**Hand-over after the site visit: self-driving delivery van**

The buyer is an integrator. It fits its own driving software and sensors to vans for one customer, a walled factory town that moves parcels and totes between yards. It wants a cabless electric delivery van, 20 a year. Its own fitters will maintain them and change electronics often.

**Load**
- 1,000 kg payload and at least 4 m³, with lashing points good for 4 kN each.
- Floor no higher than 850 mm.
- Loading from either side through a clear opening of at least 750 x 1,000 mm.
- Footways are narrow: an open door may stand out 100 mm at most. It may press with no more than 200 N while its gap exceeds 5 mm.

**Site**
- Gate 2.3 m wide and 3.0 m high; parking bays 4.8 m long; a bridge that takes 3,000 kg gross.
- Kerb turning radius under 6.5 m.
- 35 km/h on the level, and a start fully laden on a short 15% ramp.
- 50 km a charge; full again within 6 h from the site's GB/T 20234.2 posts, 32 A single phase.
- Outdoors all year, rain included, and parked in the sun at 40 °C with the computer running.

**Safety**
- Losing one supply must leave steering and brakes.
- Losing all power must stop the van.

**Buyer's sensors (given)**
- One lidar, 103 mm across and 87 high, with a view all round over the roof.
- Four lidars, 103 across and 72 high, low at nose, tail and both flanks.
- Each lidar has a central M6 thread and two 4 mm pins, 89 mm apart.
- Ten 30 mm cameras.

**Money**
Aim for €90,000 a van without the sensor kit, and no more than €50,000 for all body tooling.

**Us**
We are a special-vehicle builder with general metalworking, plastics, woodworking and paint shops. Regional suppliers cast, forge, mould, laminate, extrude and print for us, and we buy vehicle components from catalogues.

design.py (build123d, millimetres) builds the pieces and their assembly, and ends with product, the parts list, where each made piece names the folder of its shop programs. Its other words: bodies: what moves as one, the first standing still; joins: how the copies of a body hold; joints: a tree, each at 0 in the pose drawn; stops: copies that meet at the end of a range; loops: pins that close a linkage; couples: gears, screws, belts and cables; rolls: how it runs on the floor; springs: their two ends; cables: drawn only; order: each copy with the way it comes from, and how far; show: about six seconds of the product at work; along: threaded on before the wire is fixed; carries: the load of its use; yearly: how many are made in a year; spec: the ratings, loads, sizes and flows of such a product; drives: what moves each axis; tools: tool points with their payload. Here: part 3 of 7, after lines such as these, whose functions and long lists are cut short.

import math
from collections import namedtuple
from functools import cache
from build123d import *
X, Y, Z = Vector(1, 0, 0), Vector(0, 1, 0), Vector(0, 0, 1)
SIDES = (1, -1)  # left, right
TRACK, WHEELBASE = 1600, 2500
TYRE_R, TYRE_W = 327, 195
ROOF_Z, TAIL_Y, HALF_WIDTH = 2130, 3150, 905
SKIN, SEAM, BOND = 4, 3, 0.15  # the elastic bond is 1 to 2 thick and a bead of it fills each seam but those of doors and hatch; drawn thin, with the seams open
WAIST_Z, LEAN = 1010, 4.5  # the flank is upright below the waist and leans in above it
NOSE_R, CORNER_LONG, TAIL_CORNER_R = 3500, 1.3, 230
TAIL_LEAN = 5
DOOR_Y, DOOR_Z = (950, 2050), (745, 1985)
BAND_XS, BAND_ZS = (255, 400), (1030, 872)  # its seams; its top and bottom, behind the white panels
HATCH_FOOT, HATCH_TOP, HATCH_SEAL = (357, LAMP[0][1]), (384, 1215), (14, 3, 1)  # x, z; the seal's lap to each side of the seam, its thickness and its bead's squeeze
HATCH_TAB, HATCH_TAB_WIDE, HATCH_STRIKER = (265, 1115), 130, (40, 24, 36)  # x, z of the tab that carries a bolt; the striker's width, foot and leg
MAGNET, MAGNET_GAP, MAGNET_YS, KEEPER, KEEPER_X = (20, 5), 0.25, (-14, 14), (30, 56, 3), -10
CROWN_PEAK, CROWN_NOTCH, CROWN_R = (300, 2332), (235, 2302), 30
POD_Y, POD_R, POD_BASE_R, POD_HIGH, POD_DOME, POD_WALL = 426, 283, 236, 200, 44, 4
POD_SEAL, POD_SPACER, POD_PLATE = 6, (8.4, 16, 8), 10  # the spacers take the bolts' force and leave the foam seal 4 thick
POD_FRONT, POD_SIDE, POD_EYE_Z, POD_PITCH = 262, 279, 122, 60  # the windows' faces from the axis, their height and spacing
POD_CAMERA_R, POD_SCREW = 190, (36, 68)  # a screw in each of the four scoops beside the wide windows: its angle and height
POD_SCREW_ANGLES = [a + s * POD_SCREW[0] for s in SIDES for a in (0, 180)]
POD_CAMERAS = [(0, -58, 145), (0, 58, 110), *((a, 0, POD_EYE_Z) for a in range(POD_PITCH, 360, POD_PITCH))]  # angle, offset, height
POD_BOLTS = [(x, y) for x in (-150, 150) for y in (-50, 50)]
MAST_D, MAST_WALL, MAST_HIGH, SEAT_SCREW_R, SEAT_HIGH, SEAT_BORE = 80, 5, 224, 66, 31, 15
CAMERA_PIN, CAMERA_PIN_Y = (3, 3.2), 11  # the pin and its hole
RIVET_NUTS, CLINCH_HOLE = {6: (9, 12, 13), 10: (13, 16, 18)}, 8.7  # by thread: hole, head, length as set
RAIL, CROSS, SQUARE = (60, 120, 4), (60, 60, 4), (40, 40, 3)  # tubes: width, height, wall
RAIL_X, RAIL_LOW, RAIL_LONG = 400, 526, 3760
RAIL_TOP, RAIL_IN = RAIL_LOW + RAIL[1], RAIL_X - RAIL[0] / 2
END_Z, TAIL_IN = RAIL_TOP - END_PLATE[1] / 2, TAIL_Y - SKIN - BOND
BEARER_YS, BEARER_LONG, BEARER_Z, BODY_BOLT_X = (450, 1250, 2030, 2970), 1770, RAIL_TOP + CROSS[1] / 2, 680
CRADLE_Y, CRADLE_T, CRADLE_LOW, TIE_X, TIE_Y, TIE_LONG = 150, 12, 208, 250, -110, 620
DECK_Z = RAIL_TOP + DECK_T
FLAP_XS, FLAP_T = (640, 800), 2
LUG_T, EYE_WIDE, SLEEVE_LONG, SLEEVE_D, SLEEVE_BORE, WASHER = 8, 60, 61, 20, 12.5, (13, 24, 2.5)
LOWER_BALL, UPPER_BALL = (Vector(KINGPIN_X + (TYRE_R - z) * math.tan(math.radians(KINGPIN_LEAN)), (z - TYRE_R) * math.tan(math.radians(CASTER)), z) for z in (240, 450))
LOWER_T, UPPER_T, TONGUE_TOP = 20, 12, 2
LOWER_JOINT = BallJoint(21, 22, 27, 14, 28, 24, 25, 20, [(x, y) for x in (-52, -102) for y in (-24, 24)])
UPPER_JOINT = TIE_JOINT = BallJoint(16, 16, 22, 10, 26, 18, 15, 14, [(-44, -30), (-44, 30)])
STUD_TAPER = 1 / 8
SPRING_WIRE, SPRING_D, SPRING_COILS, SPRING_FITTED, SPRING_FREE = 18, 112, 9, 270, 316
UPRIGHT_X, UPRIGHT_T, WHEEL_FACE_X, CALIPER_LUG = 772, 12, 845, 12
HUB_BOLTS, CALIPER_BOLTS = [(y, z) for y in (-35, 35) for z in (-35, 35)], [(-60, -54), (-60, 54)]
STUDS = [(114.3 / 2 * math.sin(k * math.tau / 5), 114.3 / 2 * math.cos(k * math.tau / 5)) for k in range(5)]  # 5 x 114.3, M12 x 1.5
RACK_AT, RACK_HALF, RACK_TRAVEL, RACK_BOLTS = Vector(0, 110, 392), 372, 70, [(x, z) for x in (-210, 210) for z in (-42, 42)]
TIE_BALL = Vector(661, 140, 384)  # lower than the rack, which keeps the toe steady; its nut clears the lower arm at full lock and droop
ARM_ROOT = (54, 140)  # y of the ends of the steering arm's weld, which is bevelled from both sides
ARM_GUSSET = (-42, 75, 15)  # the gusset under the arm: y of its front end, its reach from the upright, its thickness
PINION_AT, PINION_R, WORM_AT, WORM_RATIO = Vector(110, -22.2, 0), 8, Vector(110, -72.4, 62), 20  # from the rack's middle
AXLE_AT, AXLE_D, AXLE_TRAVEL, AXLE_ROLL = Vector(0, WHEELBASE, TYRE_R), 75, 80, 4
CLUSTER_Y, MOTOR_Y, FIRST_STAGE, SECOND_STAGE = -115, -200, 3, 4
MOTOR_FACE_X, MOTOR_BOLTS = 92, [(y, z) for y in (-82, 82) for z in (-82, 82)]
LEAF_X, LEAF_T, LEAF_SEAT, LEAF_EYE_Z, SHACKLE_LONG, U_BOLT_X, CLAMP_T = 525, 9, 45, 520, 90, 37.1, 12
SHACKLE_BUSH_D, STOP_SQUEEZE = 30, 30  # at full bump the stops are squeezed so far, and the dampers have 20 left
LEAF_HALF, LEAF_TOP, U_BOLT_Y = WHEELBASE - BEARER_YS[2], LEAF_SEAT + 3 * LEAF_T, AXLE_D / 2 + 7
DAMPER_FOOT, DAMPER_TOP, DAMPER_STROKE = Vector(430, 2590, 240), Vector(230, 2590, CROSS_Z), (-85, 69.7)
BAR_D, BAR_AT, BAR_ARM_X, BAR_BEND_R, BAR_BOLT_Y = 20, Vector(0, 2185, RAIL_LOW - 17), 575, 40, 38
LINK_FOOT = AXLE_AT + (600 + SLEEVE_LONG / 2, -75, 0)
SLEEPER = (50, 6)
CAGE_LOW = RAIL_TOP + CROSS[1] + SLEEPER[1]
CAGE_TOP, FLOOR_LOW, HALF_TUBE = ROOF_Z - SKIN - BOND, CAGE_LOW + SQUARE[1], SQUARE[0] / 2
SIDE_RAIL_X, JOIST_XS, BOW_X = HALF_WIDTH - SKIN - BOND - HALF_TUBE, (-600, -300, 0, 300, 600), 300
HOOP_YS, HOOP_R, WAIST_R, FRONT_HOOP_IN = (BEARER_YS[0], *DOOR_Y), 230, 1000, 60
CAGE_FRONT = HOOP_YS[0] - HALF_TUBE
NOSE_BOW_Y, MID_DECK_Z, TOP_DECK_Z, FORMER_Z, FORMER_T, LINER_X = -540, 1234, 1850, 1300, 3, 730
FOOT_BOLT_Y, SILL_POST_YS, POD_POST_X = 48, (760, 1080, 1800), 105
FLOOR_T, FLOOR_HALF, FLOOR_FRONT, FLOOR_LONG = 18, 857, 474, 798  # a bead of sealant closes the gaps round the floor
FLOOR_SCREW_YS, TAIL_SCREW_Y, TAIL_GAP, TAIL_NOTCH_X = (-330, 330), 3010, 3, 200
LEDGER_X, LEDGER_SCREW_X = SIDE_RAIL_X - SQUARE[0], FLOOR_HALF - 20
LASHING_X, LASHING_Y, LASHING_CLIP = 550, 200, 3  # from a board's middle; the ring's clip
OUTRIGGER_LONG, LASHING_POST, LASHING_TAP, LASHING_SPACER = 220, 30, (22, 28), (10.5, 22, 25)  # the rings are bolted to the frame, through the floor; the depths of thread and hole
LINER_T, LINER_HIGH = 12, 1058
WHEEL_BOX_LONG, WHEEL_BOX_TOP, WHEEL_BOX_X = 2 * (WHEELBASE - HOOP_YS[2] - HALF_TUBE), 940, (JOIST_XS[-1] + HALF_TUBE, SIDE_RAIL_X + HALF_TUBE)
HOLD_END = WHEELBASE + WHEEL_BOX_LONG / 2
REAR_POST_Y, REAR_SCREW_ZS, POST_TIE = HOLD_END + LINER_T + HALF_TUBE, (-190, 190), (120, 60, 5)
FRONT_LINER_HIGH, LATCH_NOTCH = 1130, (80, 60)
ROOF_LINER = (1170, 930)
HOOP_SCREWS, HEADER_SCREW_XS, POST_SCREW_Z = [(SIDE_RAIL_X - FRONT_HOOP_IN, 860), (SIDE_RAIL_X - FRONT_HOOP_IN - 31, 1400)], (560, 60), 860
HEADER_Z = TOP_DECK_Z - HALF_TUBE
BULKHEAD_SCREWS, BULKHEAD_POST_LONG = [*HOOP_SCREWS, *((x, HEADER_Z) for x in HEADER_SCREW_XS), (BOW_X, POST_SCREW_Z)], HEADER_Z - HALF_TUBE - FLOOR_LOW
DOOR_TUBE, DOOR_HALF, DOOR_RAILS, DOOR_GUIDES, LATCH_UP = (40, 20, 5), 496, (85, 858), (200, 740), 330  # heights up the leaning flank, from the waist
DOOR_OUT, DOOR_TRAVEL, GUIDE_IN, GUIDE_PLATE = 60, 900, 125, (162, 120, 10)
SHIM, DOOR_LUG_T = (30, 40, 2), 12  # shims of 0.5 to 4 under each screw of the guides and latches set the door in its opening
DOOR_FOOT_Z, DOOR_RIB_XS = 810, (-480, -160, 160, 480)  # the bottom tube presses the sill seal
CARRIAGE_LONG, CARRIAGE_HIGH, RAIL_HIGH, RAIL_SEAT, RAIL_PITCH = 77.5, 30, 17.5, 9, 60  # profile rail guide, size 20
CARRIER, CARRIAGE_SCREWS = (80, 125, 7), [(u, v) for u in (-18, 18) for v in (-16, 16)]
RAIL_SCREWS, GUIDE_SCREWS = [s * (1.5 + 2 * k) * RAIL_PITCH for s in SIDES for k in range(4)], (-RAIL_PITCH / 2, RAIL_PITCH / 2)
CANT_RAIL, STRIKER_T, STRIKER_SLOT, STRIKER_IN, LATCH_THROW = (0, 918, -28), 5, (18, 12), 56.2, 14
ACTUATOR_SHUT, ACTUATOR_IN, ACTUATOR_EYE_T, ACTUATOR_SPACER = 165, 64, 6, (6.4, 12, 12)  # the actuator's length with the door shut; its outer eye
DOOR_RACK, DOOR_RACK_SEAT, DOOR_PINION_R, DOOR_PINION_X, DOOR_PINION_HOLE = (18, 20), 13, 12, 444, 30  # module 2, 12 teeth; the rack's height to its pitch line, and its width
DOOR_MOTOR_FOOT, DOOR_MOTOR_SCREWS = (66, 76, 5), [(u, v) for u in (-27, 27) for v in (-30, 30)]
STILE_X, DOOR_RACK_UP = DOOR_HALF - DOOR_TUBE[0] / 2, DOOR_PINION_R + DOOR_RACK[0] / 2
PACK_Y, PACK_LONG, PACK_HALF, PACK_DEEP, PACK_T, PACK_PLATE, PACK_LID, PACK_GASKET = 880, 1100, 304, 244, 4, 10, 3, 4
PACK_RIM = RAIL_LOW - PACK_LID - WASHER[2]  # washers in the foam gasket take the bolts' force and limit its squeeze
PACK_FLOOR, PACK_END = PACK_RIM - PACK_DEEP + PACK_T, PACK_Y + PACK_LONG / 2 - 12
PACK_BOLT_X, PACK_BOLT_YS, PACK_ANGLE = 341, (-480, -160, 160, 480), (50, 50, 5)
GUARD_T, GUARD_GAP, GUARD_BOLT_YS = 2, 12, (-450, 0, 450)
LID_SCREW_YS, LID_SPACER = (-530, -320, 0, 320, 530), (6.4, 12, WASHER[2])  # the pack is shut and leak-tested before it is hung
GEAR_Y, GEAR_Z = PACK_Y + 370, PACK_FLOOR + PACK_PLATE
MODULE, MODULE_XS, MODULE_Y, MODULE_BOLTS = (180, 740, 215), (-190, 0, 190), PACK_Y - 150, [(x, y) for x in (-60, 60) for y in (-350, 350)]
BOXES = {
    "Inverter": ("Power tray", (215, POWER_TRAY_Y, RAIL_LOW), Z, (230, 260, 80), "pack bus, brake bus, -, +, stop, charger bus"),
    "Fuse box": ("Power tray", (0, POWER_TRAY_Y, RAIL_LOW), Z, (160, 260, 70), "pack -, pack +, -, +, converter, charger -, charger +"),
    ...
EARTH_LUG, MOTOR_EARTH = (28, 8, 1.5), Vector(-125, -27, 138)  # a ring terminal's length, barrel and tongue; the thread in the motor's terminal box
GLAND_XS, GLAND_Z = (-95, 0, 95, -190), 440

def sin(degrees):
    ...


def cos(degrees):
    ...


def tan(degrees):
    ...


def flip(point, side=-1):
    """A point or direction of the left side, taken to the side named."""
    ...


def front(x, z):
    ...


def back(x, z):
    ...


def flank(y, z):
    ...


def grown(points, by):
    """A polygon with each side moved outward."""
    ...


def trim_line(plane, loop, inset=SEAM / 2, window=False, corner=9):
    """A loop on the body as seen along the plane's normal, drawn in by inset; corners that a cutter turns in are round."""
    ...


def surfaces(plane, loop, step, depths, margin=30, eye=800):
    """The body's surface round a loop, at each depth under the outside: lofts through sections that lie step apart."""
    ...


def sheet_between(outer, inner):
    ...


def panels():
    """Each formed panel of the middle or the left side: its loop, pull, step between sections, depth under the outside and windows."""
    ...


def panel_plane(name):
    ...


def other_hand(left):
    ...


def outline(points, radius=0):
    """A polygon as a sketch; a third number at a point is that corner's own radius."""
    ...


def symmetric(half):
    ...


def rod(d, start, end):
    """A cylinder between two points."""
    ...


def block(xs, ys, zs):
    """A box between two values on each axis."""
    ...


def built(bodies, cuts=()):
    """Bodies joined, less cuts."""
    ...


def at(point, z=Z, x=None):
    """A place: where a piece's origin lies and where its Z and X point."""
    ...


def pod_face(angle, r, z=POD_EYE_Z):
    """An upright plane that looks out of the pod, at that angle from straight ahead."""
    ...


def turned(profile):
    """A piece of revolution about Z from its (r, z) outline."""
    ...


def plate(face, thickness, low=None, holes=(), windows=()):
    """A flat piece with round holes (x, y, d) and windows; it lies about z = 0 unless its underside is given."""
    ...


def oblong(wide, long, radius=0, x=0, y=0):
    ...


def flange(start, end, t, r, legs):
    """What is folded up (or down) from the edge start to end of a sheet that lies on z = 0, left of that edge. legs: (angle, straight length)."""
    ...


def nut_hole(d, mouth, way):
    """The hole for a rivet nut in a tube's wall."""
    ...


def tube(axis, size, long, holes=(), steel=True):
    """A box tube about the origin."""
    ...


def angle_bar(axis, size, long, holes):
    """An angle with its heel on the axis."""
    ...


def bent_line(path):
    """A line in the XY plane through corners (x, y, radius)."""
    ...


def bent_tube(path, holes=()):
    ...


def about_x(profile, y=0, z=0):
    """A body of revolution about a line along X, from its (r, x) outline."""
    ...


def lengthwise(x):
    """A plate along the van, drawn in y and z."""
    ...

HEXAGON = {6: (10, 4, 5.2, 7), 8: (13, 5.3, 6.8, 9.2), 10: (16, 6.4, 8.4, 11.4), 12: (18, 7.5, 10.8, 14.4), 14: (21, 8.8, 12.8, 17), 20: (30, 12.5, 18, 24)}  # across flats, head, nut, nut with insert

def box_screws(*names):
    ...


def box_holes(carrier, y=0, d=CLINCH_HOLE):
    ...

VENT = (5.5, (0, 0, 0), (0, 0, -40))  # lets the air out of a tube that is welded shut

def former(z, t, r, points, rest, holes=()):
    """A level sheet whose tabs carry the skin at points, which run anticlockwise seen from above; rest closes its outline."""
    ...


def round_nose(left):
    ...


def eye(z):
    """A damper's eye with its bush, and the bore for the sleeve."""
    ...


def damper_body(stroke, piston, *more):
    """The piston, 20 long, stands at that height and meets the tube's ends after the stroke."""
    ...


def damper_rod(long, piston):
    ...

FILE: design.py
def make_front_spring():
    r = SPRING_D / 2  # the coil is drawn as its envelope
    return turned([(r - SPRING_WIRE, 0), (r, 0), (r, SPRING_FITTED), (r - SPRING_WIRE, SPRING_FITTED)])


def make_damper_body():
    return damper_body(DAMPER_STROKE, 140)


def make_damper_rod():
    return damper_rod((DAMPER_TOP - DAMPER_FOOT).length, 140)


def ball(r, centre=(0, 0, 0)):
    return Solid.make_sphere(r).moved(Pos(centre))


def ball_cup(size):
    return turned([(0, -size.mouth), (size.cup_r, -size.mouth), (size.cup_r, size.ball_r + 5, 8), (0, size.ball_r + 5)])


def ball_housing(size):
    """The cup, with a tongue that is bolted under the wishbone."""
    (near, _), (far, y) = size.bolts[0], size.bolts[-1]
    edges = [[(0, s * (size.cup_r - 2)), (near + 14, s * (y + 15), 8), (far - 16, s * (y + 15), 8)] for s in SIDES]
    tongue = plate(outline(edges[0] + edges[1][::-1]), size.mouth + TONGUE_TOP, -size.mouth, [(x, y, 12) for x, y in size.bolts])
    return built([ball_cup(size), tongue], [ball(size.ball_r + 0.05)])


def taper_r(size, deep):
    """The stud's radius, so deep in its lug."""
    return (size.cone - STUD_TAPER * deep) / 2


def stud_thread(size):
    """Where the thread starts and ends; it starts inside the lug, so that the nut draws the taper tight."""
    return 2 - size.seat - size.lug, -size.seat - size.lug - HEXAGON[size.thread][3] - 3


def taper_stud(size):
    start, end = stud_thread(size)  # the boot is left off
    shank = [(0, end), (size.thread / 2, end), (size.thread / 2, start), (taper_r(size, size.lug - 2), start), (taper_r(size, -2), 2 - size.seat), (size.neck / 2, 6 - size.seat), (size.neck / 2, 0), (0, 0)]
    return built([ball(size.ball_r), turned(shank)])


def make_lower_ball_joint():
    return ball_housing(LOWER_JOINT)


def make_lower_ball_stud():
    return taper_stud(LOWER_JOINT)

def make_ball_joint():
    return ball_housing(UPPER_JOINT)


def make_ball_stud():
    return taper_stud(UPPER_JOINT)


def make_upright():
    """Drawn about the wheel's centre."""
    low, high = LOWER_BALL.Z - LOWER_JOINT.seat - LOWER_JOINT.lug - TYRE_R - 8, UPPER_BALL.Z - UPPER_JOINT.seat - TYRE_R + 8
    face = outline([(LOWER_BALL.Y - 50, low), (LOWER_BALL.Y + 50, low), (ARM_ROOT[1] + 10, -10), (ARM_ROOT[1] + 10, 52), (UPPER_BALL.Y + 42, high), (UPPER_BALL.Y - 42, high), (-78, 70), (-78, -70)], 10)
    return plate(face, UPRIGHT_T, holes=[(0, 0, 60.4), *((y, z, 13) for y, z in HUB_BOLTS), *((y, z, 12) for y, z in CALIPER_BOLTS)])


def taper_seat(face, size):
    """A plate that hangs under z = 0, with the seat for a stud's 1:8 taper at the origin."""
    return built([plate(face, size.lug, -size.lug)], [turned([(0, 0), (taper_r(size, 0), 0), (taper_r(size, size.lug), -size.lug), (0, -size.lug)])])


def knuckle_lug(centre, size, half):
    root, eye_r = UPRIGHT_X - centre.X, size.cone / 2 + 14
    return taper_seat(outline([(root, -half), (root, half), (-eye_r, eye_r - 2, 16), (-eye_r, 2 - eye_r, 16)]), size)


def make_lower_lug():
    return knuckle_lug(LOWER_BALL, LOWER_JOINT, 44)


def make_upper_lug():
    return knuckle_lug(UPPER_BALL, UPPER_JOINT, 36)


def make_steering_arm_left():
    x, y = UPRIGHT_X - TIE_BALL.X, -TIE_BALL.Y
    return taper_seat(outline([(x, y + ARM_ROOT[0]), (x, y + ARM_ROOT[1]), (-4, 31, 19), (-32, -9, 19)]), TIE_JOINT)


def make_steering_arm_right():
    return other_hand(make_steering_arm_left())


def make_arm_gusset():
    """Welded under the steering arm, it carries the arm's root on across the hub's flange. The upright's face is x = 0."""
    first, reach, t = ARM_GUSSET
    return plate(outline([(0, first), (0, ARM_ROOT[1] - 8), (-reach, ARM_ROOT[1] - 8, 10), (-reach, ARM_ROOT[0] + 20, 30), (-12, first, 5)]), t)


# Hubs, discs, calipers and wheels are drawn about the wheel's centre, with Z outward along the axle
FLANGE_Z, SEAT_Z = WHEEL_FACE_X - TRACK / 2 - 6, UPRIGHT_X + UPRIGHT_T - TRACK / 2
NUT_SEAT_Z = FLANGE_Z + 22


def wheel_flange():
    return [turned([(0, FLANGE_Z - 12), (70, FLANGE_Z - 12), (70, FLANGE_Z), (33, FLANGE_Z), (33, FLANGE_Z + 17), (32, FLANGE_Z + 18), (0, FLANGE_Z + 18)]), *(rod(12, (x, y, FLANGE_Z), (x, y, FLANGE_Z + 38)) for x, y in STUDS)]


def make_hub_bearing():
    body = turned([(26, SEAT_Z - 10), (30, SEAT_Z - 10), (30, SEAT_Z), (42, SEAT_Z), (42, FLANGE_Z - 12.05), (22.53, FLANGE_Z - 12.05), (22.53, SEAT_Z - 2), (26, SEAT_Z - 2)])
    return built([body, plate(oblong(98, 98, 14), 14, SEAT_Z, [(0, 0, 70), *((y, z, 12) for y, z in HUB_BOLTS)])])


def make_hub():
    return built([turned([(0, SEAT_Z - 8), (25.5, SEAT_Z - 8), (25.5, SEAT_Z - 2.05), (22.5, SEAT_Z - 2.05), (22.5, FLANGE_Z), (0, FLANGE_Z)]), *wheel_flange()])


def brake_disc(thickness):
    half = thickness / 2
    disc = turned([(73, -half), (140, -half), (140, half), (80, half), (80, FLANGE_Z + 6), (33.1, FLANGE_Z + 6), (33.1, FLANGE_Z), (73, FLANGE_Z)])
    return built([disc], [rod(13, (x, y, 0), (x, y, 60)) for x, y in STUDS])


def make_front_disc():
    return brake_disc(24)


def make_rear_disc():
    return brake_disc(12)


def caliper(thickness):
    """It straddles the disc ahead of the axle (toward -X), its pads 0.2 clear."""
    gap, back_z = thickness / 2 + 0.2, SEAT_Z - UPRIGHT_T
    section = Plane.XZ.rotated((0, 0, 152)) * outline([(92, back_z - 30), (150, back_z - 30), (162, back_z), (162, 34), (98, 34), (98, gap), (143, gap), (143, -gap), (92, -gap)])
    lugs = [plate(outline([(-115, s * 30), (-46, s * 42, 10), (-46, s * 68, 10), (-115, s * 60)]), CALIPER_LUG, back_z - CALIPER_LUG, [(y, z, 12.5)]) for s, (y, z) in zip((-1, 1), CALIPER_BOLTS)]
    with BuildPart() as part:
        revolve(section, Axis.Z, 56)
        add(lugs)
    return part.part


def make_front_caliper():
    return caliper(24)


def make_rear_caliper():
    return caliper(12)


RIM_R, RIM_HALF = 190.5, 76  # 15 x 6J


def make_wheel():
    face = FLANGE_Z + 6
    barrel = turned([(RIM_R + 17, -RIM_HALF - 10), (RIM_R + 17, -RIM_HALF), (RIM_R, -RIM_HALF), (RIM_R, -50), (184, -40), (184, 10), (175, 20), (175, 45), (RIM_R, 55), (RIM_R, RIM_HALF), (RIM_R + 17, RIM_HALF), (RIM_R + 17, RIM_HALF + 10),
                     (186, RIM_HALF + 10), (110, RIM_HALF + 12), (76, RIM_HALF + 4), (72, NUT_SEAT_Z), (42, NUT_SEAT_Z), (38, RIM_HALF + 4), (0, RIM_HALF + 6), (0, RIM_HALF), (33.1, RIM_HALF), (33.1, face), (80, face), (110, 62), (169, 58), (169, 17), (178, 7), (178, -43), (184, -RIM_HALF - 10)])
    gaps = [plate(outline([(84, -wide / 4), (165, -wide), (165, wide), (84, wide / 4)], 5), 60, 40).rotate(Axis.Z, 72 * k + turn) for k in range(5) for turn, wide in ((18, 28), (54, 50))]
    return built([barrel], [*gaps, *(rod(13, (x, y, 0), (x, y, 90)) for x, y in STUDS)])


def make_tyre():
    half = [(RIM_R, RIM_HALF - 16), (RIM_R, RIM_HALF), (RIM_R + 19, RIM_HALF), (255, TYRE_W / 2 + 4, 90), (TYRE_R, 84, 34)]
    grooves = [(r, z + dz) for z in (38, 13) for r, dz in ((TYRE_R, 4), (TYRE_R - 8, 3), (TYRE_R - 8, -3), (TYRE_R, -4))]
    inside = [(TYRE_R - 18, 74, 24), (255, TYRE_W / 2 - 5, 60), (RIM_R + 22, RIM_HALF - 12)]
    other = lambda points: [(p[0], -p[1], *p[2:]) for p in points[::-1]]
    return turned(half + grooves + other(half + grooves) + other(inside) + inside)


def make_wheel_nut():
    with BuildPart() as part:  # its cone seat is drawn flat
        with BuildSketch():
            RegularPolygon(9.5, 6, major_radius=False)
        extrude(amount=18)
        Hole(6)
    return part.part


# ======== Steering gear, drawn about the rack's middle
RACK_END, WHEEL_R = RACK_HALF - 26 - RACK_TRAVEL, 40


def make_steering_housing():
    px, py, _ = PINION_AT
    _, wy, wz = WORM_AT
    reach_y = CRADLE_Y - RACK_AT.Y
    bodies = [rod(50, (-RACK_END, 0, 0), (RACK_END, 0, 0)), rod(40, (px, py, -34), (px, py, wz)), rod(96, (px, py, wz - 18), (px, py, wz + 30)), about_x([(0, px - 60), (45, px - 60), (45, px - 50), (17, px - 50), (17, px + 40), (0, px + 40)], wy, wz),
              *(block((x - 18, x + 18), (12, reach_y), (-58, 58)) for x in (RACK_BOLTS[0][0], RACK_BOLTS[-1][0]))]
    rooms = [rod(28.1, (-RACK_END, 0, 0), (RACK_END, 0, 0)), rod(16.1, (px, py, -26.05), (px, py, wz + 22.05)), rod(84, (px, py, wz - 11), (px, py, wz + 11)), rod(20.1, (px - 60, wy, wz), (px + 32, wy, wz)),
             *(rod(12, (x, reach_y - 22, z), (x, reach_y, z)) for x, z in RACK_BOLTS)]
    return built(bodies, rooms)


def make_steering_rack():
    """Its collars are the end stops; its teeth lie inside the unit."""
    ends = [about_x([(0, s * (RACK_HALF - 26)), (18, s * (RACK_HALF - 26)), (18, s * (RACK_HALF - 21)), (7, s * (RACK_HALF - 19)), (7, s * RACK_HALF), (0, s * RACK_HALF)]) for s in SIDES]
    return built([rod(28, (26 - RACK_HALF, 0, 0), (RACK_HALF - 26, 0, 0)), *ends, *(ball(TIE_JOINT.ball_r).moved(at((s * RACK_HALF, 0, 0), X)) for s in SIDES)])


def make_steering_pinion():
    return built([rod(2 * PINION_R, (0, 0, -26), (0, 0, WORM_AT.Z + 22)), rod(2 * WHEEL_R, (0, 0, WORM_AT.Z - 9), (0, 0, WORM_AT.Z + 9))])


def make_steering_stator():
    """Its flange is z = 0."""
    return turned([(10.05, 0), (45, 0), (45, 150, 6), (0, 150), (0, 125.05), (10.05, 125.05), (10.05, 110), (25.5, 110), (25.5, 14.95), (10.05, 14.95)])


def make_steering_rotor():
    return turned([(0, -90), (10, -90), (10, 15), (25, 15), (25, 105), (10, 105), (10, 125), (0, 125)])


TIE_INNER = RACK_AT + X * RACK_HALF


def make_tie_rod():
    """From the inner ball at the origin along X to the outer one."""
    long = (TIE_BALL - TIE_INNER).length
    shaft = about_x([(0, -9), (21, -9), (21, 22), (9, 30), (9, long - 95), (13, long - 95), (13, long - 45), (9, long - 40), (9, long - 18), (0, long - 18)])
    return built([shaft, Pos(X=long) * ball_cup(TIE_JOINT)], [ball(TIE_JOINT.ball_r + 0.05).moved(at((0, 0, 0), X)), ball(TIE_JOINT.ball_r + 0.05, (long, 0, 0))])


# ======== Rear axle, drawn about its middle
GEAR_SHAFTS = ((0, 40), (CLUSTER_Y, 26), (MOTOR_Y, 26))  # y, and the radius of its bearings


def axle_half(side):
    """Half of the gear case with its tube, spring seat, damper lug and brake flange."""
    case = lambda grow, wide: [rod(2 * (r + grow), (0, y, 0), (side * wide, y, 0)) for y, r in ((0, 98), (CLUSTER_Y, 70), (MOTOR_Y, 40))]
    end, foot = TRACK / 2 + 14, flip(DAMPER_FOOT - AXLE_AT, side)
    lug_y, link = foot.Y - SLEEVE_LONG / 2, flip(LINK_FOOT - AXLE_AT - X * SLEEVE_LONG / 2, side)
    bodies = [*case(8, 76), about_x([(0, side * 70), (52, side * 70), (52, side * 110), (AXLE_D / 2, side * 130), (AXLE_D / 2, side * UPRIGHT_X), (47, side * UPRIGHT_X), (47, side * end), (0, side * end)]),
              block((side * (LEAF_X - 30), side * (LEAF_X + 30)), (-60, 60), (20, LEAF_SEAT)), block((foot.X - 20, foot.X + 20), (lug_y - 40, lug_y), (foot.Z - 20, 0)),
              block((link.X - side * 28, link.X), (link.Y - 20, 0), (-20, 20)),
              lengthwise(side * (UPRIGHT_X + UPRIGHT_T / 2)) * plate(outline([(-78, -70), (40, -45), (40, 45), (-78, 70)], 10), UPRIGHT_T, holes=[(y, z, 12) for y, z in CALIPER_BOLTS])]
    rooms = [*case(0, 55), *(rod(2 * r, (0, y, 0), (side * 70, y, 0)) for y, r in GEAR_SHAFTS), rod(61, (0, 0, 0), (side * end, 0, 0)), rod(80, (side * (end - 23), 0, 0), (side * end, 0, 0)),
             rod(12, (foot.X, lug_y - 26, foot.Z), (foot.X, lug_y, foot.Z)), rod(12, link, link - X * side * 24), rod(14.5, (side * LEAF_X, 0, LEAF_SEAT - 7), (side * LEAF_X, 0, LEAF_SEAT))]
    if side > 0:
        bodies.append(lengthwise(MOTOR_FACE_X - 8) * plate(oblong(196, 196, 16, MOTOR_Y), 16, holes=[(MOTOR_Y + y, z, 10) for y, z in MOTOR_BOLTS]))
        rooms += [rod(32, (0, MOTOR_Y, 0), (MOTOR_FACE_X, MOTOR_Y, 0)), rod(110.05, (MOTOR_FACE_X - 5, MOTOR_Y, 0), (MOTOR_FACE_X, MOTOR_Y, 0))]
    return built(bodies, rooms)


def make_axle_housing_left():
    return axle_half(1)


def make_axle_housing_right():
    return axle_half(-1)


def ring(bore, d, wide):
    return turned([(bore / 2, 0), (d / 2, 0), (d / 2, wide), (bore / 2, wide)])


# Each gear shaft runs on two opposed cylindrical roller bearings NJ 205 E
SHAFT_BEARING, CARRIER_BEARING, WHEEL_BEARING = (25, 52, 15), (50, 80, 15), (40, 80, 23)  # bore, outside, width


def bearing_ring(size, inner):
    """One ring of a rolling bearing; the row of balls or rollers is drawn as a rib on the inner one."""
    bore, d, wide = size
    r, gap = (bore + d) / 4, 0 if inner else 0.03
    face = bore / 2 if inner else d / 2
    return turned([(face, 0), (r - 2 + gap, 0), (r - 2 + gap, wide / 4 - gap), (r + 2 + gap, wide / 4 - gap), (r + 2 + gap, wide * 3 / 4 + gap), (r - 2 + gap, wide * 3 / 4 + gap), (r - 2 + gap, wide), (face, wide)])


def gear_shaft(journal, shoulder, *wheels, bore=0):
    """A shaft of the reducer along Z, with its gears (r, from, to) as pitch cylinders."""
    steps = [p for r, a, b in wheels for p in ((shoulder, a), (r - 0.1, a), (r - 0.1, b), (shoulder, b))]
    return turned([(bore, -69), (journal, -69), (journal, -54.95), (shoulder, -54.95), *steps, (shoulder, 54.95), (journal, 54.95), (journal, 69), (bore, 69)])


def hexagon(size, start, end):
    """A hexagonal prism along Z, with its corners so far from the axis."""
    return plate(outline([(size * cos(a), size * sin(a)) for a in range(0, 360, 60)]), end - start, start)


FIRST_R, SECOND_R = (CLUSTER_Y - MOTOR_Y) / (1 + FIRST_STAGE), -CLUSTER_Y / (1 + SECOND_STAGE)


def make_input_pinion():
    return built([gear_shaft(12.5, 16, (FIRST_R, 15, 45))], [hexagon(10, 40, 70)])  # the motor's spline is drawn as a hexagon


def make_gear_cluster():
    return gear_shaft(12.5, 16, (SECOND_R, -50, -10), (FIRST_R * FIRST_STAGE, 15, 45))


def make_differential():
    return gear_shaft(25, 48, (SECOND_R * SECOND_STAGE, -50, -10), bore=16.05)


def make_half_shaft():
    return built([turned([(0, 10 - TRACK / 2), (16, 10 - TRACK / 2), (16, -30), (24, -24), (24, -9.05), (20, -9.05), (20, 14.05), (26, 14.05), (26, FLANGE_Z), (0, FLANGE_Z)]), *wheel_flange()])


def make_traction_stator():
    """Its flange is z = 0; the terminal box looks forward (-X)."""
    case = turned([(0, -4), (55, -4), (55, 0), (96, 0), (96, 270, 10), (50, 270), (50, 290), (0, 290)])
    room = turned([(0, -5), (15.03, -5), (15.03, 29.95), (63, 29.95), (63, 240.05), (15.03, 240.05), (15.03, 282), (0, 282)])
    return built([case, plate(oblong(196, 196, 16), 14, 0, [(y, z, 11) for y, z in MOTOR_BOLTS]), block((MOTOR_EARTH.X, -80), (-40, 40), (110, 250))], [room, rod(6, MOTOR_EARTH, MOTOR_EARTH + X * 14)])


def make_traction_rotor():
    return built([turned([(0, -21), (15, -21), (15, 30), (62, 30), (62, 240), (15, 240), (15, 280), (0, 280)]), hexagon(10, -50, -21)])


def make_leaf_spring():
    """Three leaves along X, with the middle of the seat at the origin."""
    rise, flat_half = LEAF_EYE_Z - TYRE_R - LEAF_SEAT, 70
    lift = rise - 21 - 2 * LEAF_T
    r = ((LEAF_HALF - flat_half) ** 2 + lift ** 2) / (2 * lift)
    sweep_angle = math.degrees(math.asin((LEAF_HALF - flat_half) / r))
    leaves = [plate(oblong(2 * flat_half, EYE_WIDE), 3 * LEAF_T, 0)]
    for k, share in enumerate((0.5, 0.78, 1)):
        leaves += [Pos(Z=k * LEAF_T) * flange((s * flat_half, -s * EYE_WIDE / 2), (s * flat_half, s * EYE_WIDE / 2), LEAF_T, r + (1 - k) * LEAF_T, [(sweep_angle * share, 4)]) for s in SIDES]
    eyes = lambda d: [rod(d, (s * LEAF_HALF, -EYE_WIDE / 2, rise), (s * LEAF_HALF, EYE_WIDE / 2, rise)) for s in SIDES]
    return built([*leaves, *eyes(46), rod(14, (0, 0, -6), (0, 0, 3 * LEAF_T + 10))], eyes(SLEEVE_D + 0.1))


def make_u_bolt():
    with BuildPart() as part:
        with BuildLine(Plane.YZ):
            Line((-U_BOLT_Y, LEAF_TOP + 34), (-U_BOLT_Y, 0))
            ThreePointArc((-U_BOLT_Y, 0), (0, -U_BOLT_Y), (U_BOLT_Y, 0))
            Line((U_BOLT_Y, 0), (U_BOLT_Y, LEAF_TOP + 34))
        with BuildSketch(Plane((0, -U_BOLT_Y, LEAF_TOP + 34))):
            Circle(7)
        sweep()
    return part.part


def make_spring_plate():
    return plate(oblong(120, 134, 12), CLAMP_T, 0, [(0, 0, 14.5), *((i * U_BOLT_X, k * U_BOLT_Y, 15) for i in SIDES for k in SIDES)])


BAR_PATH = symmetric([(LINK_FOOT.X + 30, LINK_FOOT.Y - BAR_AT.Y), (BAR_ARM_X, LINK_FOOT.Y - BAR_AT.Y, BAR_BEND_R), (BAR_ARM_X, 0, BAR_BEND_R)])


def make_stabiliser_bar():
    with BuildPart() as part:
        with BuildSketch(Plane(BAR_PATH[0], Z, -X)):
            Circle(BAR_D / 2)
        sweep(path=bent_line(BAR_PATH))
    return part.part


def make_stabiliser_mount():
    """It hangs from z = 0."""
    z = BAR_AT.Z - RAIL_LOW
    return built([plate(oblong(40, 104, 8), 4, -4, [(0, s * BAR_BOLT_Y, 11) for s in SIDES]), block((-20, 20), (-21, 21), (z, 0)), rod(42, (-20, 0, z), (20, 0, z))], [rod(BAR_D + 0.1, (-20, 0, z), (20, 0, z)), block((-20, 20), (-10.05, 10.05), (z, 0)), block((-20, 20), (-21, 21), (0, 10))])


def make_stabiliser_link():
    long, (lower, bore) = BAR_AT.Z - LINK_FOOT.Z, eye(0)
    return built([lower, rod(14, (0, 0, 0), (0, 0, long)), rod(40, (0, -14, long), (0, 14, long))], [bore, eye(long)[1]])


def make_bump_stop():
    high = RAIL_LOW - TYRE_R - AXLE_D / 2 - AXLE_TRAVEL + STOP_SQUEEZE
    return turned([(0, -high), (24, -high, 6), (35, -40), (35, 0), (5, 0), (5, 20), (0, 20)])


# ======== Battery pack
def pack_holes(bolt, screw):
    """Holes of these sizes for the bolts that hang the pack and the screws that shut it."""
    return [(s * PACK_BOLT_X, y, d) for ys, d in ((PACK_BOLT_YS, bolt), (LID_SCREW_YS, screw)) for s in SIDES for y in ys]


def make_battery_tray():
    r, half = 6, PACK_LONG / 2
    edge = PACK_HALF - r - PACK_T
    holes = [(x + u, MODULE_Y - PACK_Y + v, 9) for x in MODULE_XS for u, v in MODULE_BOLTS]
    walls = [flange((s * edge, -s * half), (s * edge, s * half), PACK_T, r, [(90, PACK_DEEP - 2 * (r + PACK_T)), (-90, RAIL_IN - 4 - PACK_HALF - r)]) for s in SIDES]
    return built([plate(oblong(2 * edge, PACK_LONG), PACK_T, 0, holes), *walls], [rod(d, (x, y, 100), (x, y, 300)) for x, y, d in pack_holes(14.5, 7)])


def make_battery_guard():
    """The second undertray: a steel skid under the pack, bolted to the frame rails."""
    r, half, edge = 5, PACK_LONG / 2, RAIL_IN - 5
    rise = RAIL_LOW - PACK_FLOOR + PACK_T + GUARD_GAP - GUARD_T - 2 * r
    walls = [flange((s * edge, -s * half), (s * edge, s * half), GUARD_T, r, [(90, rise), (-90, RAIL[0] - GUARD_T - 2 * r)]) for s in SIDES]
    return built([plate(oblong(2 * edge, PACK_LONG), GUARD_T, 0), *walls], [rod(13, (s * RAIL_X, y, 100), (s * RAIL_X, y, 300)) for s in SIDES for y in GUARD_BOLT_YS])


def make_switchgear_plate():
    """Welded onto the tray's floor, so that its screws don't pierce the case."""
    return plate(oblong(560, 230, 10), PACK_PLATE, 0, box_holes("Switchgear plate", GEAR_Y, 6))


def pack_wall(holes):
    """Its ears reach over the bends of the tray's flanges; the welds there are dressed flush under the gasket."""
    half, ear = PACK_HALF - PACK_T, 5.5
    return plate(outline(symmetric([(half, PACK_FLOOR, 6.5), (half, PACK_RIM - ear), (half + ear - 1, PACK_RIM - 1), (half + ear - 1, PACK_RIM)])), PACK_PLATE, holes=holes)


def make_battery_front_wall():
    return pack_wall([(0, GLAND_Z, 25)])


def make_battery_rear_wall():
    return pack_wall([*((x, GLAND_Z, 25) for x in GLAND_XS), *((p.position.X, p.position.Z, 6) for p in (*box_screws("Service disconnect"), EARTHS[0][1])), (*BOXES["Service disconnect"][1][::2], 54)])


def make_battery_lid():
    """Its ends are folded down, so that it presses the gasket right across the end walls."""
    wide, half = 2 * RAIL_IN - 8, PACK_LONG / 2
    return built([plate(oblong(wide, PACK_LONG), PACK_LID, 0, pack_holes(14.5, 7)), *(flange((s * wide / 2, s * half), (-s * wide / 2, s * half), PACK_LID, 5, [(-90, 40)]) for s in SIDES)])


def make_battery_gasket():
    return plate(oblong(2 * RAIL_IN - 8, PACK_LONG, 6), PACK_GASKET, 0, pack_holes(WASHER[1] + 1, LID_SPACER[1] + 1), [oblong(2 * PACK_HALF - 16, PACK_LONG - 50, 10)])


def make_battery_nut():
    return built([hexagon(11, 0, 10)], [rod(12, (0, 0, 0), (0, 0, 10))])


def make_battery_bearer():
    return angle_bar("Y", PACK_ANGLE, PACK_LONG, [(d, (RAIL_IN - x, y, 0), (RAIL_IN - x, y, 5)) for x, y, d in pack_holes(13, 15) if x > 0])


def make_cell_module():
    """Ten prismatic cells in a row, with a terminal at each end."""
    wide, long, high = MODULE
    gaps = [block((-wide, wide), (72 * k - 1, 72 * k + 1), (high - 20, high)) for k in range(-5, 6)]
    return built([plate(oblong(wide, long), high - 10, 0), *(rod(20, (0, s * 324, high - 10), (0, s * 324, high)) for s in SIDES)], [*gaps, *(rod(8, (x, y, 0), (x, y, 16)) for x, y in MODULE_BOLTS)])


def make_cable_gland():
    """M25 x 1.5."""
    return built([hexagon(17, 0, 8), turned([(0, -10), (12.5, -10), (12.5, 0), (14, 8), (14, 28, 4), (0, 28)])], [rod(17, (0, 0, -10), (0, 0, 28))])


def make_battery_vent():
    return built([hexagon(17, 0, 8), turned([(0, -10), (12.5, -10), (12.5, 0), (14, 8), (14, 14, 3), (0, 14)])], [rod(17, (0, 0, -10), (0, 0, 6))])


# ======== Cage and floor
def leaning_x(z, inset=0):
    """The middle of a hoop's leg above the waist."""
    return HALF_WIDTH - (SKIN + BOND + HALF_TUBE) / cos(LEAN) - (z - WAIST_Z) * tan(LEAN) - inset


def hoop_path(inset, foot):
    high = CAGE_TOP - HALF_TUBE
    waist = WAIST_Z - (SKIN + BOND + HALF_TUBE) * tan(LEAN / 2)
    return symmetric([(SIDE_RAIL_X - inset, foot), (SIDE_RAIL_X - inset, waist, WAIST_R), (leaning_x(high, inset), high, HOOP_R)])


def tail_bow_path():
    y, high, waist = TAIL_IN - HALF_TUBE, CAGE_TOP - HALF_TUBE, WAIST_Z - (SKIN + BOND + HALF_TUBE) * tan(TAIL_LEAN / 2)
    return [(y, FLOOR_LOW), (y, waist, WAIST_R), (y - (high - waist) * tan(TAIL_LEAN), high, HOOP_R), (HOOP_YS[2] + HALF_TUBE, high)]


NOSE_BOW_PATH = [(NOSE_BOW_Y, DECK_Z + LUG_T), (NOSE_BOW_Y, HEADER_Z, HOOP_R), (CAGE_FRONT, HEADER_Z)]
# The inside of the left door's skin: X along the van from the door's middle, Y up the flank from the waist, Z outward
DOOR = Plane((HALF_WIDTH - (SKIN + BOND) / cos(LEAN), sum(DOOR_Y) / 2, WAIST_Z), Y, (cos(LEAN), 0, sin(LEAN)))
JAMB = (DOOR_Y[1] - DOOR_Y[0]) / 2 - HALF_TUBE
CARRIER_HEEL = Vector(JAMB - GUIDE_PLATE[2] - SHIM[2] - CARRIAGE_HIGH, sum(DOOR_RAILS) / 2, -DOOR_TUBE[1] - CARRIAGE_HIGH)
GUIDE_UPS = [CARRIER_HEEL.Y + s * (DOOR_GUIDES[1] - DOOR_GUIDES[0]) / 2 for s in (-1, 1)]
LATCH_SCREWS = (-30, 30)


def on_door(point, z=Z, x=X):
    return DOOR.location * at(point, z, x)


def make_door_hoop():
    in_hoop = lambda p, s: Vector(s * p.X, p.Z)
    return bent_tube(hoop_path(0, FLOOR_LOW), [nut_hole(6, in_hoop(DOOR.from_local_coords((0, LATCH_UP + up, -SQUARE[0])), s), in_hoop(DOOR.z_dir, s)) for up in LATCH_SCREWS for s in SIDES])


def make_front_hoop():
    return bent_tube(hoop_path(FRONT_HOOP_IN, CAGE_LOW), [nut_hole(6, (s * x, z, -HALF_TUBE), Z) for x, z in HOOP_SCREWS for s in SIDES])


def make_tail_bow():
    return bent_tube(tail_bow_path())


def make_nose_bow():
    return bent_tube(NOSE_BOW_PATH)


def make_header():
    half = leaning_x(HEADER_Z, FRONT_HOOP_IN) - HALF_TUBE / cos(LEAN)
    blank = tube("X", SQUARE, 2 * half + 20, [nut_hole(6, (s * x, HALF_TUBE, 0), -Y) for x in HEADER_SCREW_XS for s in SIDES], False)
    with BuildPart() as part:
        add(blank)
        for s in SIDES:
            split(bisect_by=Plane((s * half, 0, 0), z_dir=-flip(DOOR.z_dir, s)))
    return part.part


def make_bulkhead_post():
    return tube("Z", SQUARE, BULKHEAD_POST_LONG, [nut_hole(6, (0, HALF_TUBE, POST_SCREW_Z - FLOOR_LOW - BULKHEAD_POST_LONG / 2), -Y)], False)


def make_sleeper():
    return plate(oblong(BEARER_LONG, SLEEPER[0]), SLEEPER[1], holes=[(s * BODY_BOLT_X, 0, 15) for s in SIDES])


FLOOR_YS = [FLOOR_FRONT + FLOOR_LONG * (k + 0.5) for k in range(3)]
SCREW_ROW_YS, LASHING_YS = [*(y + v for y in FLOOR_YS for v in FLOOR_SCREW_YS), TAIL_SCREW_Y], [y + way * LASHING_Y for y, way in zip(FLOOR_YS, (-1, -1, 1))]
JOIST_Y, LEDGER_Y = (CAGE_FRONT + TAIL_IN) / 2, FLOOR_FRONT + FLOOR_LONG


def make_floor_joist():
    return tube("Y", SQUARE, TAIL_IN - CAGE_FRONT, [nut_hole(6, (0, y - JOIST_Y, HALF_TUBE), -Z) for y in SCREW_ROW_YS], False)


def make_floor_ledger():
    """Lies on the sleepers along a side rail, and carries the floor's edge across the doorway."""
    return tube("Y", SQUARE, 2 * FLOOR_LONG, [nut_hole(6, (LEDGER_SCREW_X - LEDGER_X, y - LEDGER_Y, HALF_TUBE), -Z) for y in SCREW_ROW_YS[:4]], False)


def make_side_rail():
    return tube("Y", SQUARE, HOOP_YS[2] - HOOP_YS[0] + SQUARE[0], steel=False)


def make_long_stringer():
    return tube("Y", SQUARE, 2 * JAMB, [VENT], False)


SILL_POST_LONG, POD_POST_LONG = 400, CROWN_NOTCH[1] - SKIN - LUG_T - CAGE_TOP


def make_sill_post():
    return tube("Z", SQUARE, SILL_POST_LONG, steel=False)


def make_pod_post():
    return tube("Z", SQUARE, POD_POST_LONG, [(5.5, (0, 0, 0), (0, 30, 0))], False)


def make_bow_foot():
    return plate(oblong(64, 130, 8), LUG_T, 0, [(0, s * FOOT_BOLT_Y, 11) for s in SIDES])


def pod_ways(bolt):
    return [*((x, y, bolt) for x, y in POD_BOLTS), *((x, 0, 26) for x in (-SEAT_SCREW_R, 0, SEAT_SCREW_R))]


def make_roof_adaptor():
    return plate(oblong(380, 150, 12), LUG_T, 0, pod_ways(9))


def make_pod_seal():
    return plate(oblong(400, 300, 130), POD_SEAL, 0, pod_ways(POD_SPACER[1] + 2))


def make_pod_base():
    return plate(Circle(POD_BASE_R), POD_PLATE, 0, [*pod_ways(8), *((0, s * SEAT_SCREW_R, 26) for s in SIDES)])


def make_mast():
    return ring(MAST_D - 2 * MAST_WALL, MAST_D, MAST_HIGH)


def make_mast_flange():
    return plate(Circle(SEAT_SCREW_R + 14), 6, 0, [(0, 0, 56), *((SEAT_SCREW_R * cos(a), SEAT_SCREW_R * sin(a), 6.6) for a in range(0, 360, 90))])


def make_camera_spider():
    """A ring with arms folded up: six that the pod's cameras are screwed to, and four for the drum's quarters."""
    corners, arms = [], []
    sizes = [*((a, 22 if a % 180 else 75, 146) for a in range(0, 360, POD_PITCH)), *((a % 360, 13, POD_SCREW[1]) for a in POD_SCREW_ANGLES)]
    for angle, half, high in sorted(sizes):
        face = pod_face(angle, POD_CAMERA_R - FORMER_T - 4, 0)
        a, b = (face.origin + face.x_dir * (s * half) for s in (-1, 1))
        corners += [tuple(p)[:2] for p in (a - face.z_dir * 20, a, b, b - face.z_dir * 20)]
        arms.append(flange(a, b, FORMER_T, 4, [(90, high)]))
    spots = [*((a, u, z + up, d) for a, u, z in POD_CAMERAS for up, d in ((0, 6.6), (CAMERA_PIN_Y, CAMERA_PIN[1]))), *((a, 0, POD_SCREW[1], CLINCH_HOLE) for a in POD_SCREW_ANGLES)]
    holes = [rod(d, *(pod_face(a, POD_CAMERA_R, z - POD_PLATE).from_local_coords((u, 0, w)) for w in (1, -5))) for a, u, z, d in spots]
    return built([plate(outline(corners), FORMER_T, 0, [(0, 0, 180)]), *arms], holes)

def make_mid_deck():
    low, high = MID_DECK_Z - 21, MID_DECK_Z + 25
    points = round_nose([front(130, high), front(600, low), flank(-220, low), flank(-74, low)])
    for k, s in ((-3, 1), (3, -1)):  # the wide tabs for the hatch's bolts
        points.insert(k, (flip(front(*HATCH_TAB), s), HATCH_TAB_WIDE, 44, HATCH_CLEAR, [p for p in HATCH_SCREWS if p.position.X * s > 0]))
    return former(MID_DECK_Z, FORMER_T, 4, points, symmetric([(700, -45), (BOW_X + HALF_TUBE, NOSE_BOW_Y + 60), (BOW_X + HALF_TUBE, NOSE_BOW_Y - HALF_TUBE)]))


def make_hatch_keeper():
    return plate(oblong(*KEEPER[:2], 6), KEEPER[2], 0)


def make_hatch_magnet():
    return plate(Circle(MAGNET[0] / 2), MAGNET[1], 0)


def make_hatch_striker():
    """Its foot, z = 0, is bonded inside the hatch; the bolt goes through the slot in its leg."""
    wide, foot, leg = HATCH_STRIKER
    slot = lengthwise(5) * plate(oblong(*STRIKER_SLOT, 5, y=HATCH_CLEAR + FORMER_T + 14.2), 20)
    return built([plate(oblong(foot, wide, 0, -foot / 2), FORMER_T, 0), flange((0, -wide / 2), (0, wide / 2), FORMER_T, 3, [(90, leg)])], [slot])


def make_hatch_seal():
    """An EPDM lip bonded behind the opening's top and sides, drawn free; along the bottom the hatch laps the black band."""
    (lap, thick, squeeze), plane = HATCH_SEAL, panel_plane("hatch")
    opening = symmetric([HATCH_FOOT, HATCH_TOP])
    edge = lambda by: trim_line(plane, [front(*p) for p in grown(opening, by)], 0).outer_wire()
    layer = lambda outer, inner, *depths: sheet_between(*surfaces(plane, panels()["hatch"][0], 20, depths)) & Solid.extrude(Pos(Z=-100) * Face(edge(outer), [edge(inner)]), Z * 200)
    strip, bead = layer(lap, -lap, SKIN + BOND, SKIN + thick), layer(-5, 2 - lap, SKIN - squeeze, SKIN + 1)
    return built([strip, bead], [plane.location.inverse() * block((-500, 500), (-1000, -800), (900, BAND_ZS[0] + 2))])


def make_top_deck():
    low, high = TOP_DECK_Z - 24, TOP_DECK_Z + 25
    points = [front(370, high), front(460, low), front(640, high), flank(-146, low), flank(-74, low)]
    return former(TOP_DECK_Z, FORMER_T, 4, round_nose(points), symmetric([(700, -45), (BOW_X - 60, -45), (BOW_X - 60, -480, 40)]))


@cache
def make_rear_former_left():
    high, hoop_y = FORMER_Z + 24, HOOP_YS[2] + HALF_TUBE
    bow_y = TAIL_IN - HALF_TUBE - (FORMER_Z - WAIST_Z) * tan(TAIL_LEAN)
    rest = [(BOW_X + HALF_TUBE, round(bow_y) + 14), (BOW_X + HALF_TUBE, round(bow_y) - 70), (LINER_X - 60, round(bow_y) - 70), (LINER_X, round(bow_y) - 130), (LINER_X, hoop_y), (round(leaning_x(FORMER_Z)) + 12, hoop_y)]
    return former(FORMER_Z, FORMER_T, 4, [flank(2430, high), flank(2820, high), back(785, high), back(540, high)], rest)


def make_rear_former_right():
    return other_hand(make_rear_former_left())


def floor_board(face, screw_ys, lashing_ys=(), edge_xs=()):
    with BuildPart() as part:
        extrude(face, FLOOR_T, dir=Z)
        with Locations(*[(x, y, FLOOR_T) for x in (*JOIST_XS[::2], *edge_xs) for y in screw_ys]):
            CounterSinkHole(3.5, 6.72, counter_sink_angle=90)
        for y in lashing_ys:
            with Locations(*[(s * LASHING_X, y) for s in SIDES]):
                Hole(LASHING_SPACER[1] / 2 + 1.5)
    return part.part


def make_floor_board():
    return floor_board(oblong(2 * FLOOR_HALF, FLOOR_LONG - 2, 5), FLOOR_SCREW_YS, [-LASHING_Y], [s * LEDGER_SCREW_X for s in SIDES])


def make_rear_floor_board():
    return floor_board(oblong(2 * (WHEEL_BOX_X[0] - 2), FLOOR_LONG - 2, 5), FLOOR_SCREW_YS, [LASHING_Y])


def make_tail_board():
    """Closes the floor out to the tail's skin. It has a slot over each joist that carries a post and a bow, and two notches for cables."""
    start, end, half = FLOOR_YS[2] + FLOOR_LONG / 2 + 1, TAIL_IN - TAIL_GAP, WHEEL_BOX_X[1] - TAIL_GAP
    whole = outline(symmetric([(half, start), (half, end, TAIL_CORNER_R - SKIN - TAIL_GAP)]))
    cuts = [cut for s in SIDES for cut in (oblong(2 * (HALF_WIDTH - WHEEL_BOX_X[0] + 2), WHEEL_BOX_LONG + 2 * TAIL_GAP, 7, s * HALF_WIDTH, WHEELBASE),
                                           oblong(SQUARE[0] + 4, 2 * (end - HOLD_END - 5), 7, s * BOW_X, end), oblong(24, 70, 7, s * TAIL_NOTCH_X, end))]
    with BuildSketch() as face:
        add(whole)
        add(cuts, mode=Mode.SUBTRACT)
    return floor_board(face.sketch, [TAIL_SCREW_Y])


def make_lashing_ring():
    """Its bolt hole is the origin."""
    hoop = Pos(-44, 0, 7) * Solid.make_torus(22, 3)  # the ring is drawn folded down and fast to its clip
    return built([plate(oblong(38, 28, 4, -5), LASHING_CLIP, 0, [(0, 0, 11)]), rod(12, (-23, -8, 7), (-23, 8, 7)), hoop])


def make_wheel_box():
    """Roof and inner wall of a rear wheel well; the flange along its outer edge is bonded to the quarter panel."""
    r, half = 3, WHEEL_BOX_LONG / 2 - FLAP_T
    near, far = WHEEL_BOX_X[0] + r + FLAP_T, WHEEL_BOX_X[1] - r - FLAP_T
    wall, lip = flange((near, half), (near, -half), FLAP_T, r, [(-90, WHEEL_BOX_TOP - FLAP_T - r - CAGE_LOW)]), flange((far, -half), (far, half), FLAP_T, r, [(90, 30)])
    return built([plate(oblong(far - near, 2 * half, 0, (near + far) / 2), FLAP_T, 0), wall, lip])


def make_wheel_box_end():
    near, far = WHEEL_BOX_X
    return plate(outline([(near, CAGE_LOW), (far - 1, CAGE_LOW), (far - 1, WHEEL_BOX_TOP), (near, WHEEL_BOX_TOP, 5)]), FLAP_T)


def make_rear_post():
    long = FLOOR_T + LINER_HIGH
    return tube("Z", SQUARE, long, [nut_hole(6, (0, -HALF_TUBE, p.position.Z - FLOOR_LOW - long / 2), Y) for p in POST_NUTS if p.position.X > 0], False)


def make_post_tie():
    return plate(oblong(*POST_TIE[:2], 6), POST_TIE[2], 0)


def make_front_liner():
    """Keeps the load off the side panel and the display. It lies on the front hoop, and its flanges on the door hoop's face, x = 0."""
    r, (deep, wide), half, start = 4, LATCH_NOTCH, FRONT_LINER_HIGH / 2, CAGE_FRONT - HOOP_YS[1] + HALF_TUBE
    edge = -r - FORMER_T
    sheet = plate(oblong(edge - start, 2 * half, 0, (start + edge) / 2), FORMER_T, 0, windows=[oblong(2 * deep, wide, 8)])
    return built([sheet, *(flange((edge, a), (edge, b), FORMER_T, r, [(90, 28)]) for a, b in ((-half, -wide / 2), (wide / 2, half)))])


def make_bulkhead():
    """Each half comes off with five screws, for the batteries and the electronics behind it."""
    high = CAGE_TOP - SQUARE[1] - 6
    x = SIDE_RAIL_X - FRONT_HOOP_IN + HALF_TUBE - 2
    face = outline([(1, FLOOR_LOW + FLOOR_T + 1), (x, FLOOR_LOW + FLOOR_T + 1), (x, WAIST_Z), (x - (high - WAIST_Z) * tan(LEAN), high, HOOP_R - 20), (1, high)])
    return plate(face, LINER_T, holes=[(x, z, 7) for x, z in BULKHEAD_SCREWS])


def make_side_liner():
    return plate(oblong(WHEEL_BOX_LONG, FLOOR_TOP + LINER_HIGH - WHEEL_BOX_TOP, 5), LINER_T)


def make_rear_liner():
    return plate(oblong(2 * LINER_X, LINER_HIGH / 2, 5), LINER_T, 0, [(s * BOW_X, z, 7) for s in SIDES for z in REAR_SCREW_ZS])


def make_roof_liner():
    return plate(oblong(*ROOF_LINER, 5), LINER_T)


# ======== Sliding plug doors
def make_door_rail_tube():
    """The welded frame is straightened on a table, and both rows of threads are then cut from one jig."""
    return tube("X", DOOR_TUBE, 2 * DOOR_HALF, [(5, (x, 0, 0), (x, 0, -20)) for x in RAIL_SCREWS], False)


def make_door_stile():
    return tube("Y", DOOR_TUBE, DOOR_RAILS[1] - DOOR_RAILS[0] - DOOR_TUBE[0], [VENT, (5, (0, DOOR_RACK_UP, 0), (0, DOOR_RACK_UP, -20))], False)


def make_door_bottom_tube():
    return tube("X", DOOR_TUBE, 2 * DOOR_HALF, steel=False)


def make_door_rib():
    """Follows the skin over the waist, from the bottom tube up to the lower rail tube; drawn in x and z."""
    skin, deep, foot = SIDE_RAIL_X + HALF_TUBE, DOOR_TUBE[1], DOOR_FOOT_Z + DOOR_TUBE[0] / 2
    knee_top, head_out, head_in = (DOOR.from_local_coords((0, up, w)) for up, w in ((20, 0), (DOOR_RAILS[0] - DOOR_TUBE[0] / 2, 0), (DOOR_RAILS[0] - DOOR_TUBE[0] / 2, -deep)))
    return plate(outline([(skin - deep, WAIST_Z), (skin - deep, foot), (skin, foot), (skin, WAIST_Z - 20), *((p.X, p.Z) for p in (knee_top, head_out, head_in))]), DOOR_LUG_T)


def make_door_shim():
    return plate(oblong(*SHIM[:2], 3), SHIM[2], 0, [(0, 0, 6.6)])


def striker_slot():
    """The bolt bears on its inner side; along the flank it has room for the welded cage's tolerance."""
    return oblong(*STRIKER_SLOT, 5, y=-STRIKER_IN)


def make_door_striker():
    return plate(outline([(-20, -3), (20, -3), (20, -72, 12), (-20, -72, 12)]), STRIKER_T, windows=[striker_slot()])


def make_carrier_striker():
    return plate(oblong(44, 64, 8, y=-67), DOOR_LUG_T, 0, windows=[striker_slot()])


def profile_rail(travel):
    """Size 20, with a rubber-faced stop at each end."""
    half = (travel + CARRIAGE_LONG) / 2
    stops = [block((s * half, s * (half + 7)), (-16, 16), (0, 22)) for s in SIDES]
    grooves = [block((-half, half), (s * 7.3, s * 11), (9, 14)) for s in SIDES]
    holes = [rod(d, (x, 0, z), (x, 0, RAIL_HIGH)) for x in range(-travel // 2, travel // 2 + 1, RAIL_PITCH) for d, z in ((6, 0), (9.5, RAIL_SEAT))]
    return built([block((-half, half), (-10, 10), (0, RAIL_HIGH)), *stops], grooves + holes)


def make_door_rail():
    return profile_rail(DOOR_TRAVEL)


def make_guide_rail():
    return profile_rail(DOOR_OUT)


def make_carriage():
    half = CARRIAGE_LONG / 2
    way = Plane.YZ * outline(symmetric([(10.05, 0), (10.05, 9.05), (7.35, 9.05), (7.35, 13.95), (10.05, 13.95), (10.05, RAIL_HIGH + 0.05)]))
    return built([block((-half, half), (-22, 22), (4.6, CARRIAGE_HIGH))], [extrude(way, half, both=True), *(rod(5, (u, v, CARRIAGE_HIGH - 6), (u, v, CARRIAGE_HIGH)) for u, v in CARRIAGE_SCREWS)])


def make_door_carrier():
    """Its long leg (along Y) takes the guides' carriages and the actuator, its short leg the door's carriages and the motor."""
    short = lambda d, x, up: (d, (CARRIER_HEEL.X - x, 0, CARRIER_HEEL.Y - up), (CARRIER_HEEL.X - x, CARRIER[2], CARRIER_HEEL.Y - up))
    long = lambda d, deep, up: (d, (0, CARRIER_HEEL.Z + deep, CARRIER_HEEL.Y - up), (CARRIER[2], CARRIER_HEEL.Z + deep, CARRIER_HEEL.Y - up))
    doors = [short(5.5, DOOR_TRAVEL / 2 + u, up + v) for up in DOOR_RAILS for u, v in CARRIAGE_SCREWS]
    guides = [long(5.5, GUIDE_IN + u, up + v) for up in GUIDE_UPS for u, v in CARRIAGE_SCREWS]
    motor = [short(DOOR_PINION_HOLE, DOOR_PINION_X, CARRIER_HEEL.Y), *(short(5, DOOR_PINION_X + u, CARRIER_HEEL.Y + v) for u, v in DOOR_MOTOR_SCREWS)]
    return angle_bar("Z", CARRIER, DOOR_RAILS[1] - DOOR_RAILS[0] + 50, [*doors, *guides, *motor, long(6, ACTUATOR_IN, CARRIER_HEEL.Y)])


def make_guide_plate():
    return plate(oblong(*GUIDE_PLATE[:2], 6), GUIDE_PLATE[2], holes=[(x, 0, 5) for x in GUIDE_SCREWS])


def make_actuator_lug():
    """Its thread is the origin."""
    return plate(outline(symmetric([(15, -15, 12), (35, ACTUATOR_SHUT + ACTUATOR_IN - 14, 4)])), DOOR_LUG_T, 0, [(0, 0, 6)])


def actuator_end(x, way, *bodies):
    """A flat eye at x with its neck, and what hangs on it."""
    return built([plate(Pos(x, 0) * Circle(8), ACTUATOR_EYE_T), block((x, x + way * 16), (-5, 5), (-ACTUATOR_EYE_T / 2, ACTUATOR_EYE_T / 2)), *bodies], [rod(6.1, (x, 0, -5), (x, 0, 5))])


def make_door_actuator():
    """Tube, gear case and motor, along X from the rod's eye."""
    end = ACTUATOR_SHUT - 16
    barrel = about_x([(0, end), (11, end), (11, 24), (6.05, 24), (6.05, 119 - DOOR_OUT), (8.05, 119 - DOOR_OUT), (8.05, 131), (0, 131)])
    return actuator_end(ACTUATOR_SHUT, -1, barrel, block((end - 15, end), (-13, 40), (-13, 13)), rod(25, (70, 26, 0), (end, 26, 0)))


def make_door_actuator_rod():
    return actuator_end(0, 1, about_x([(0, 16), (6, 16), (6, 120), (8, 120), (8, 130), (0, 130)]))
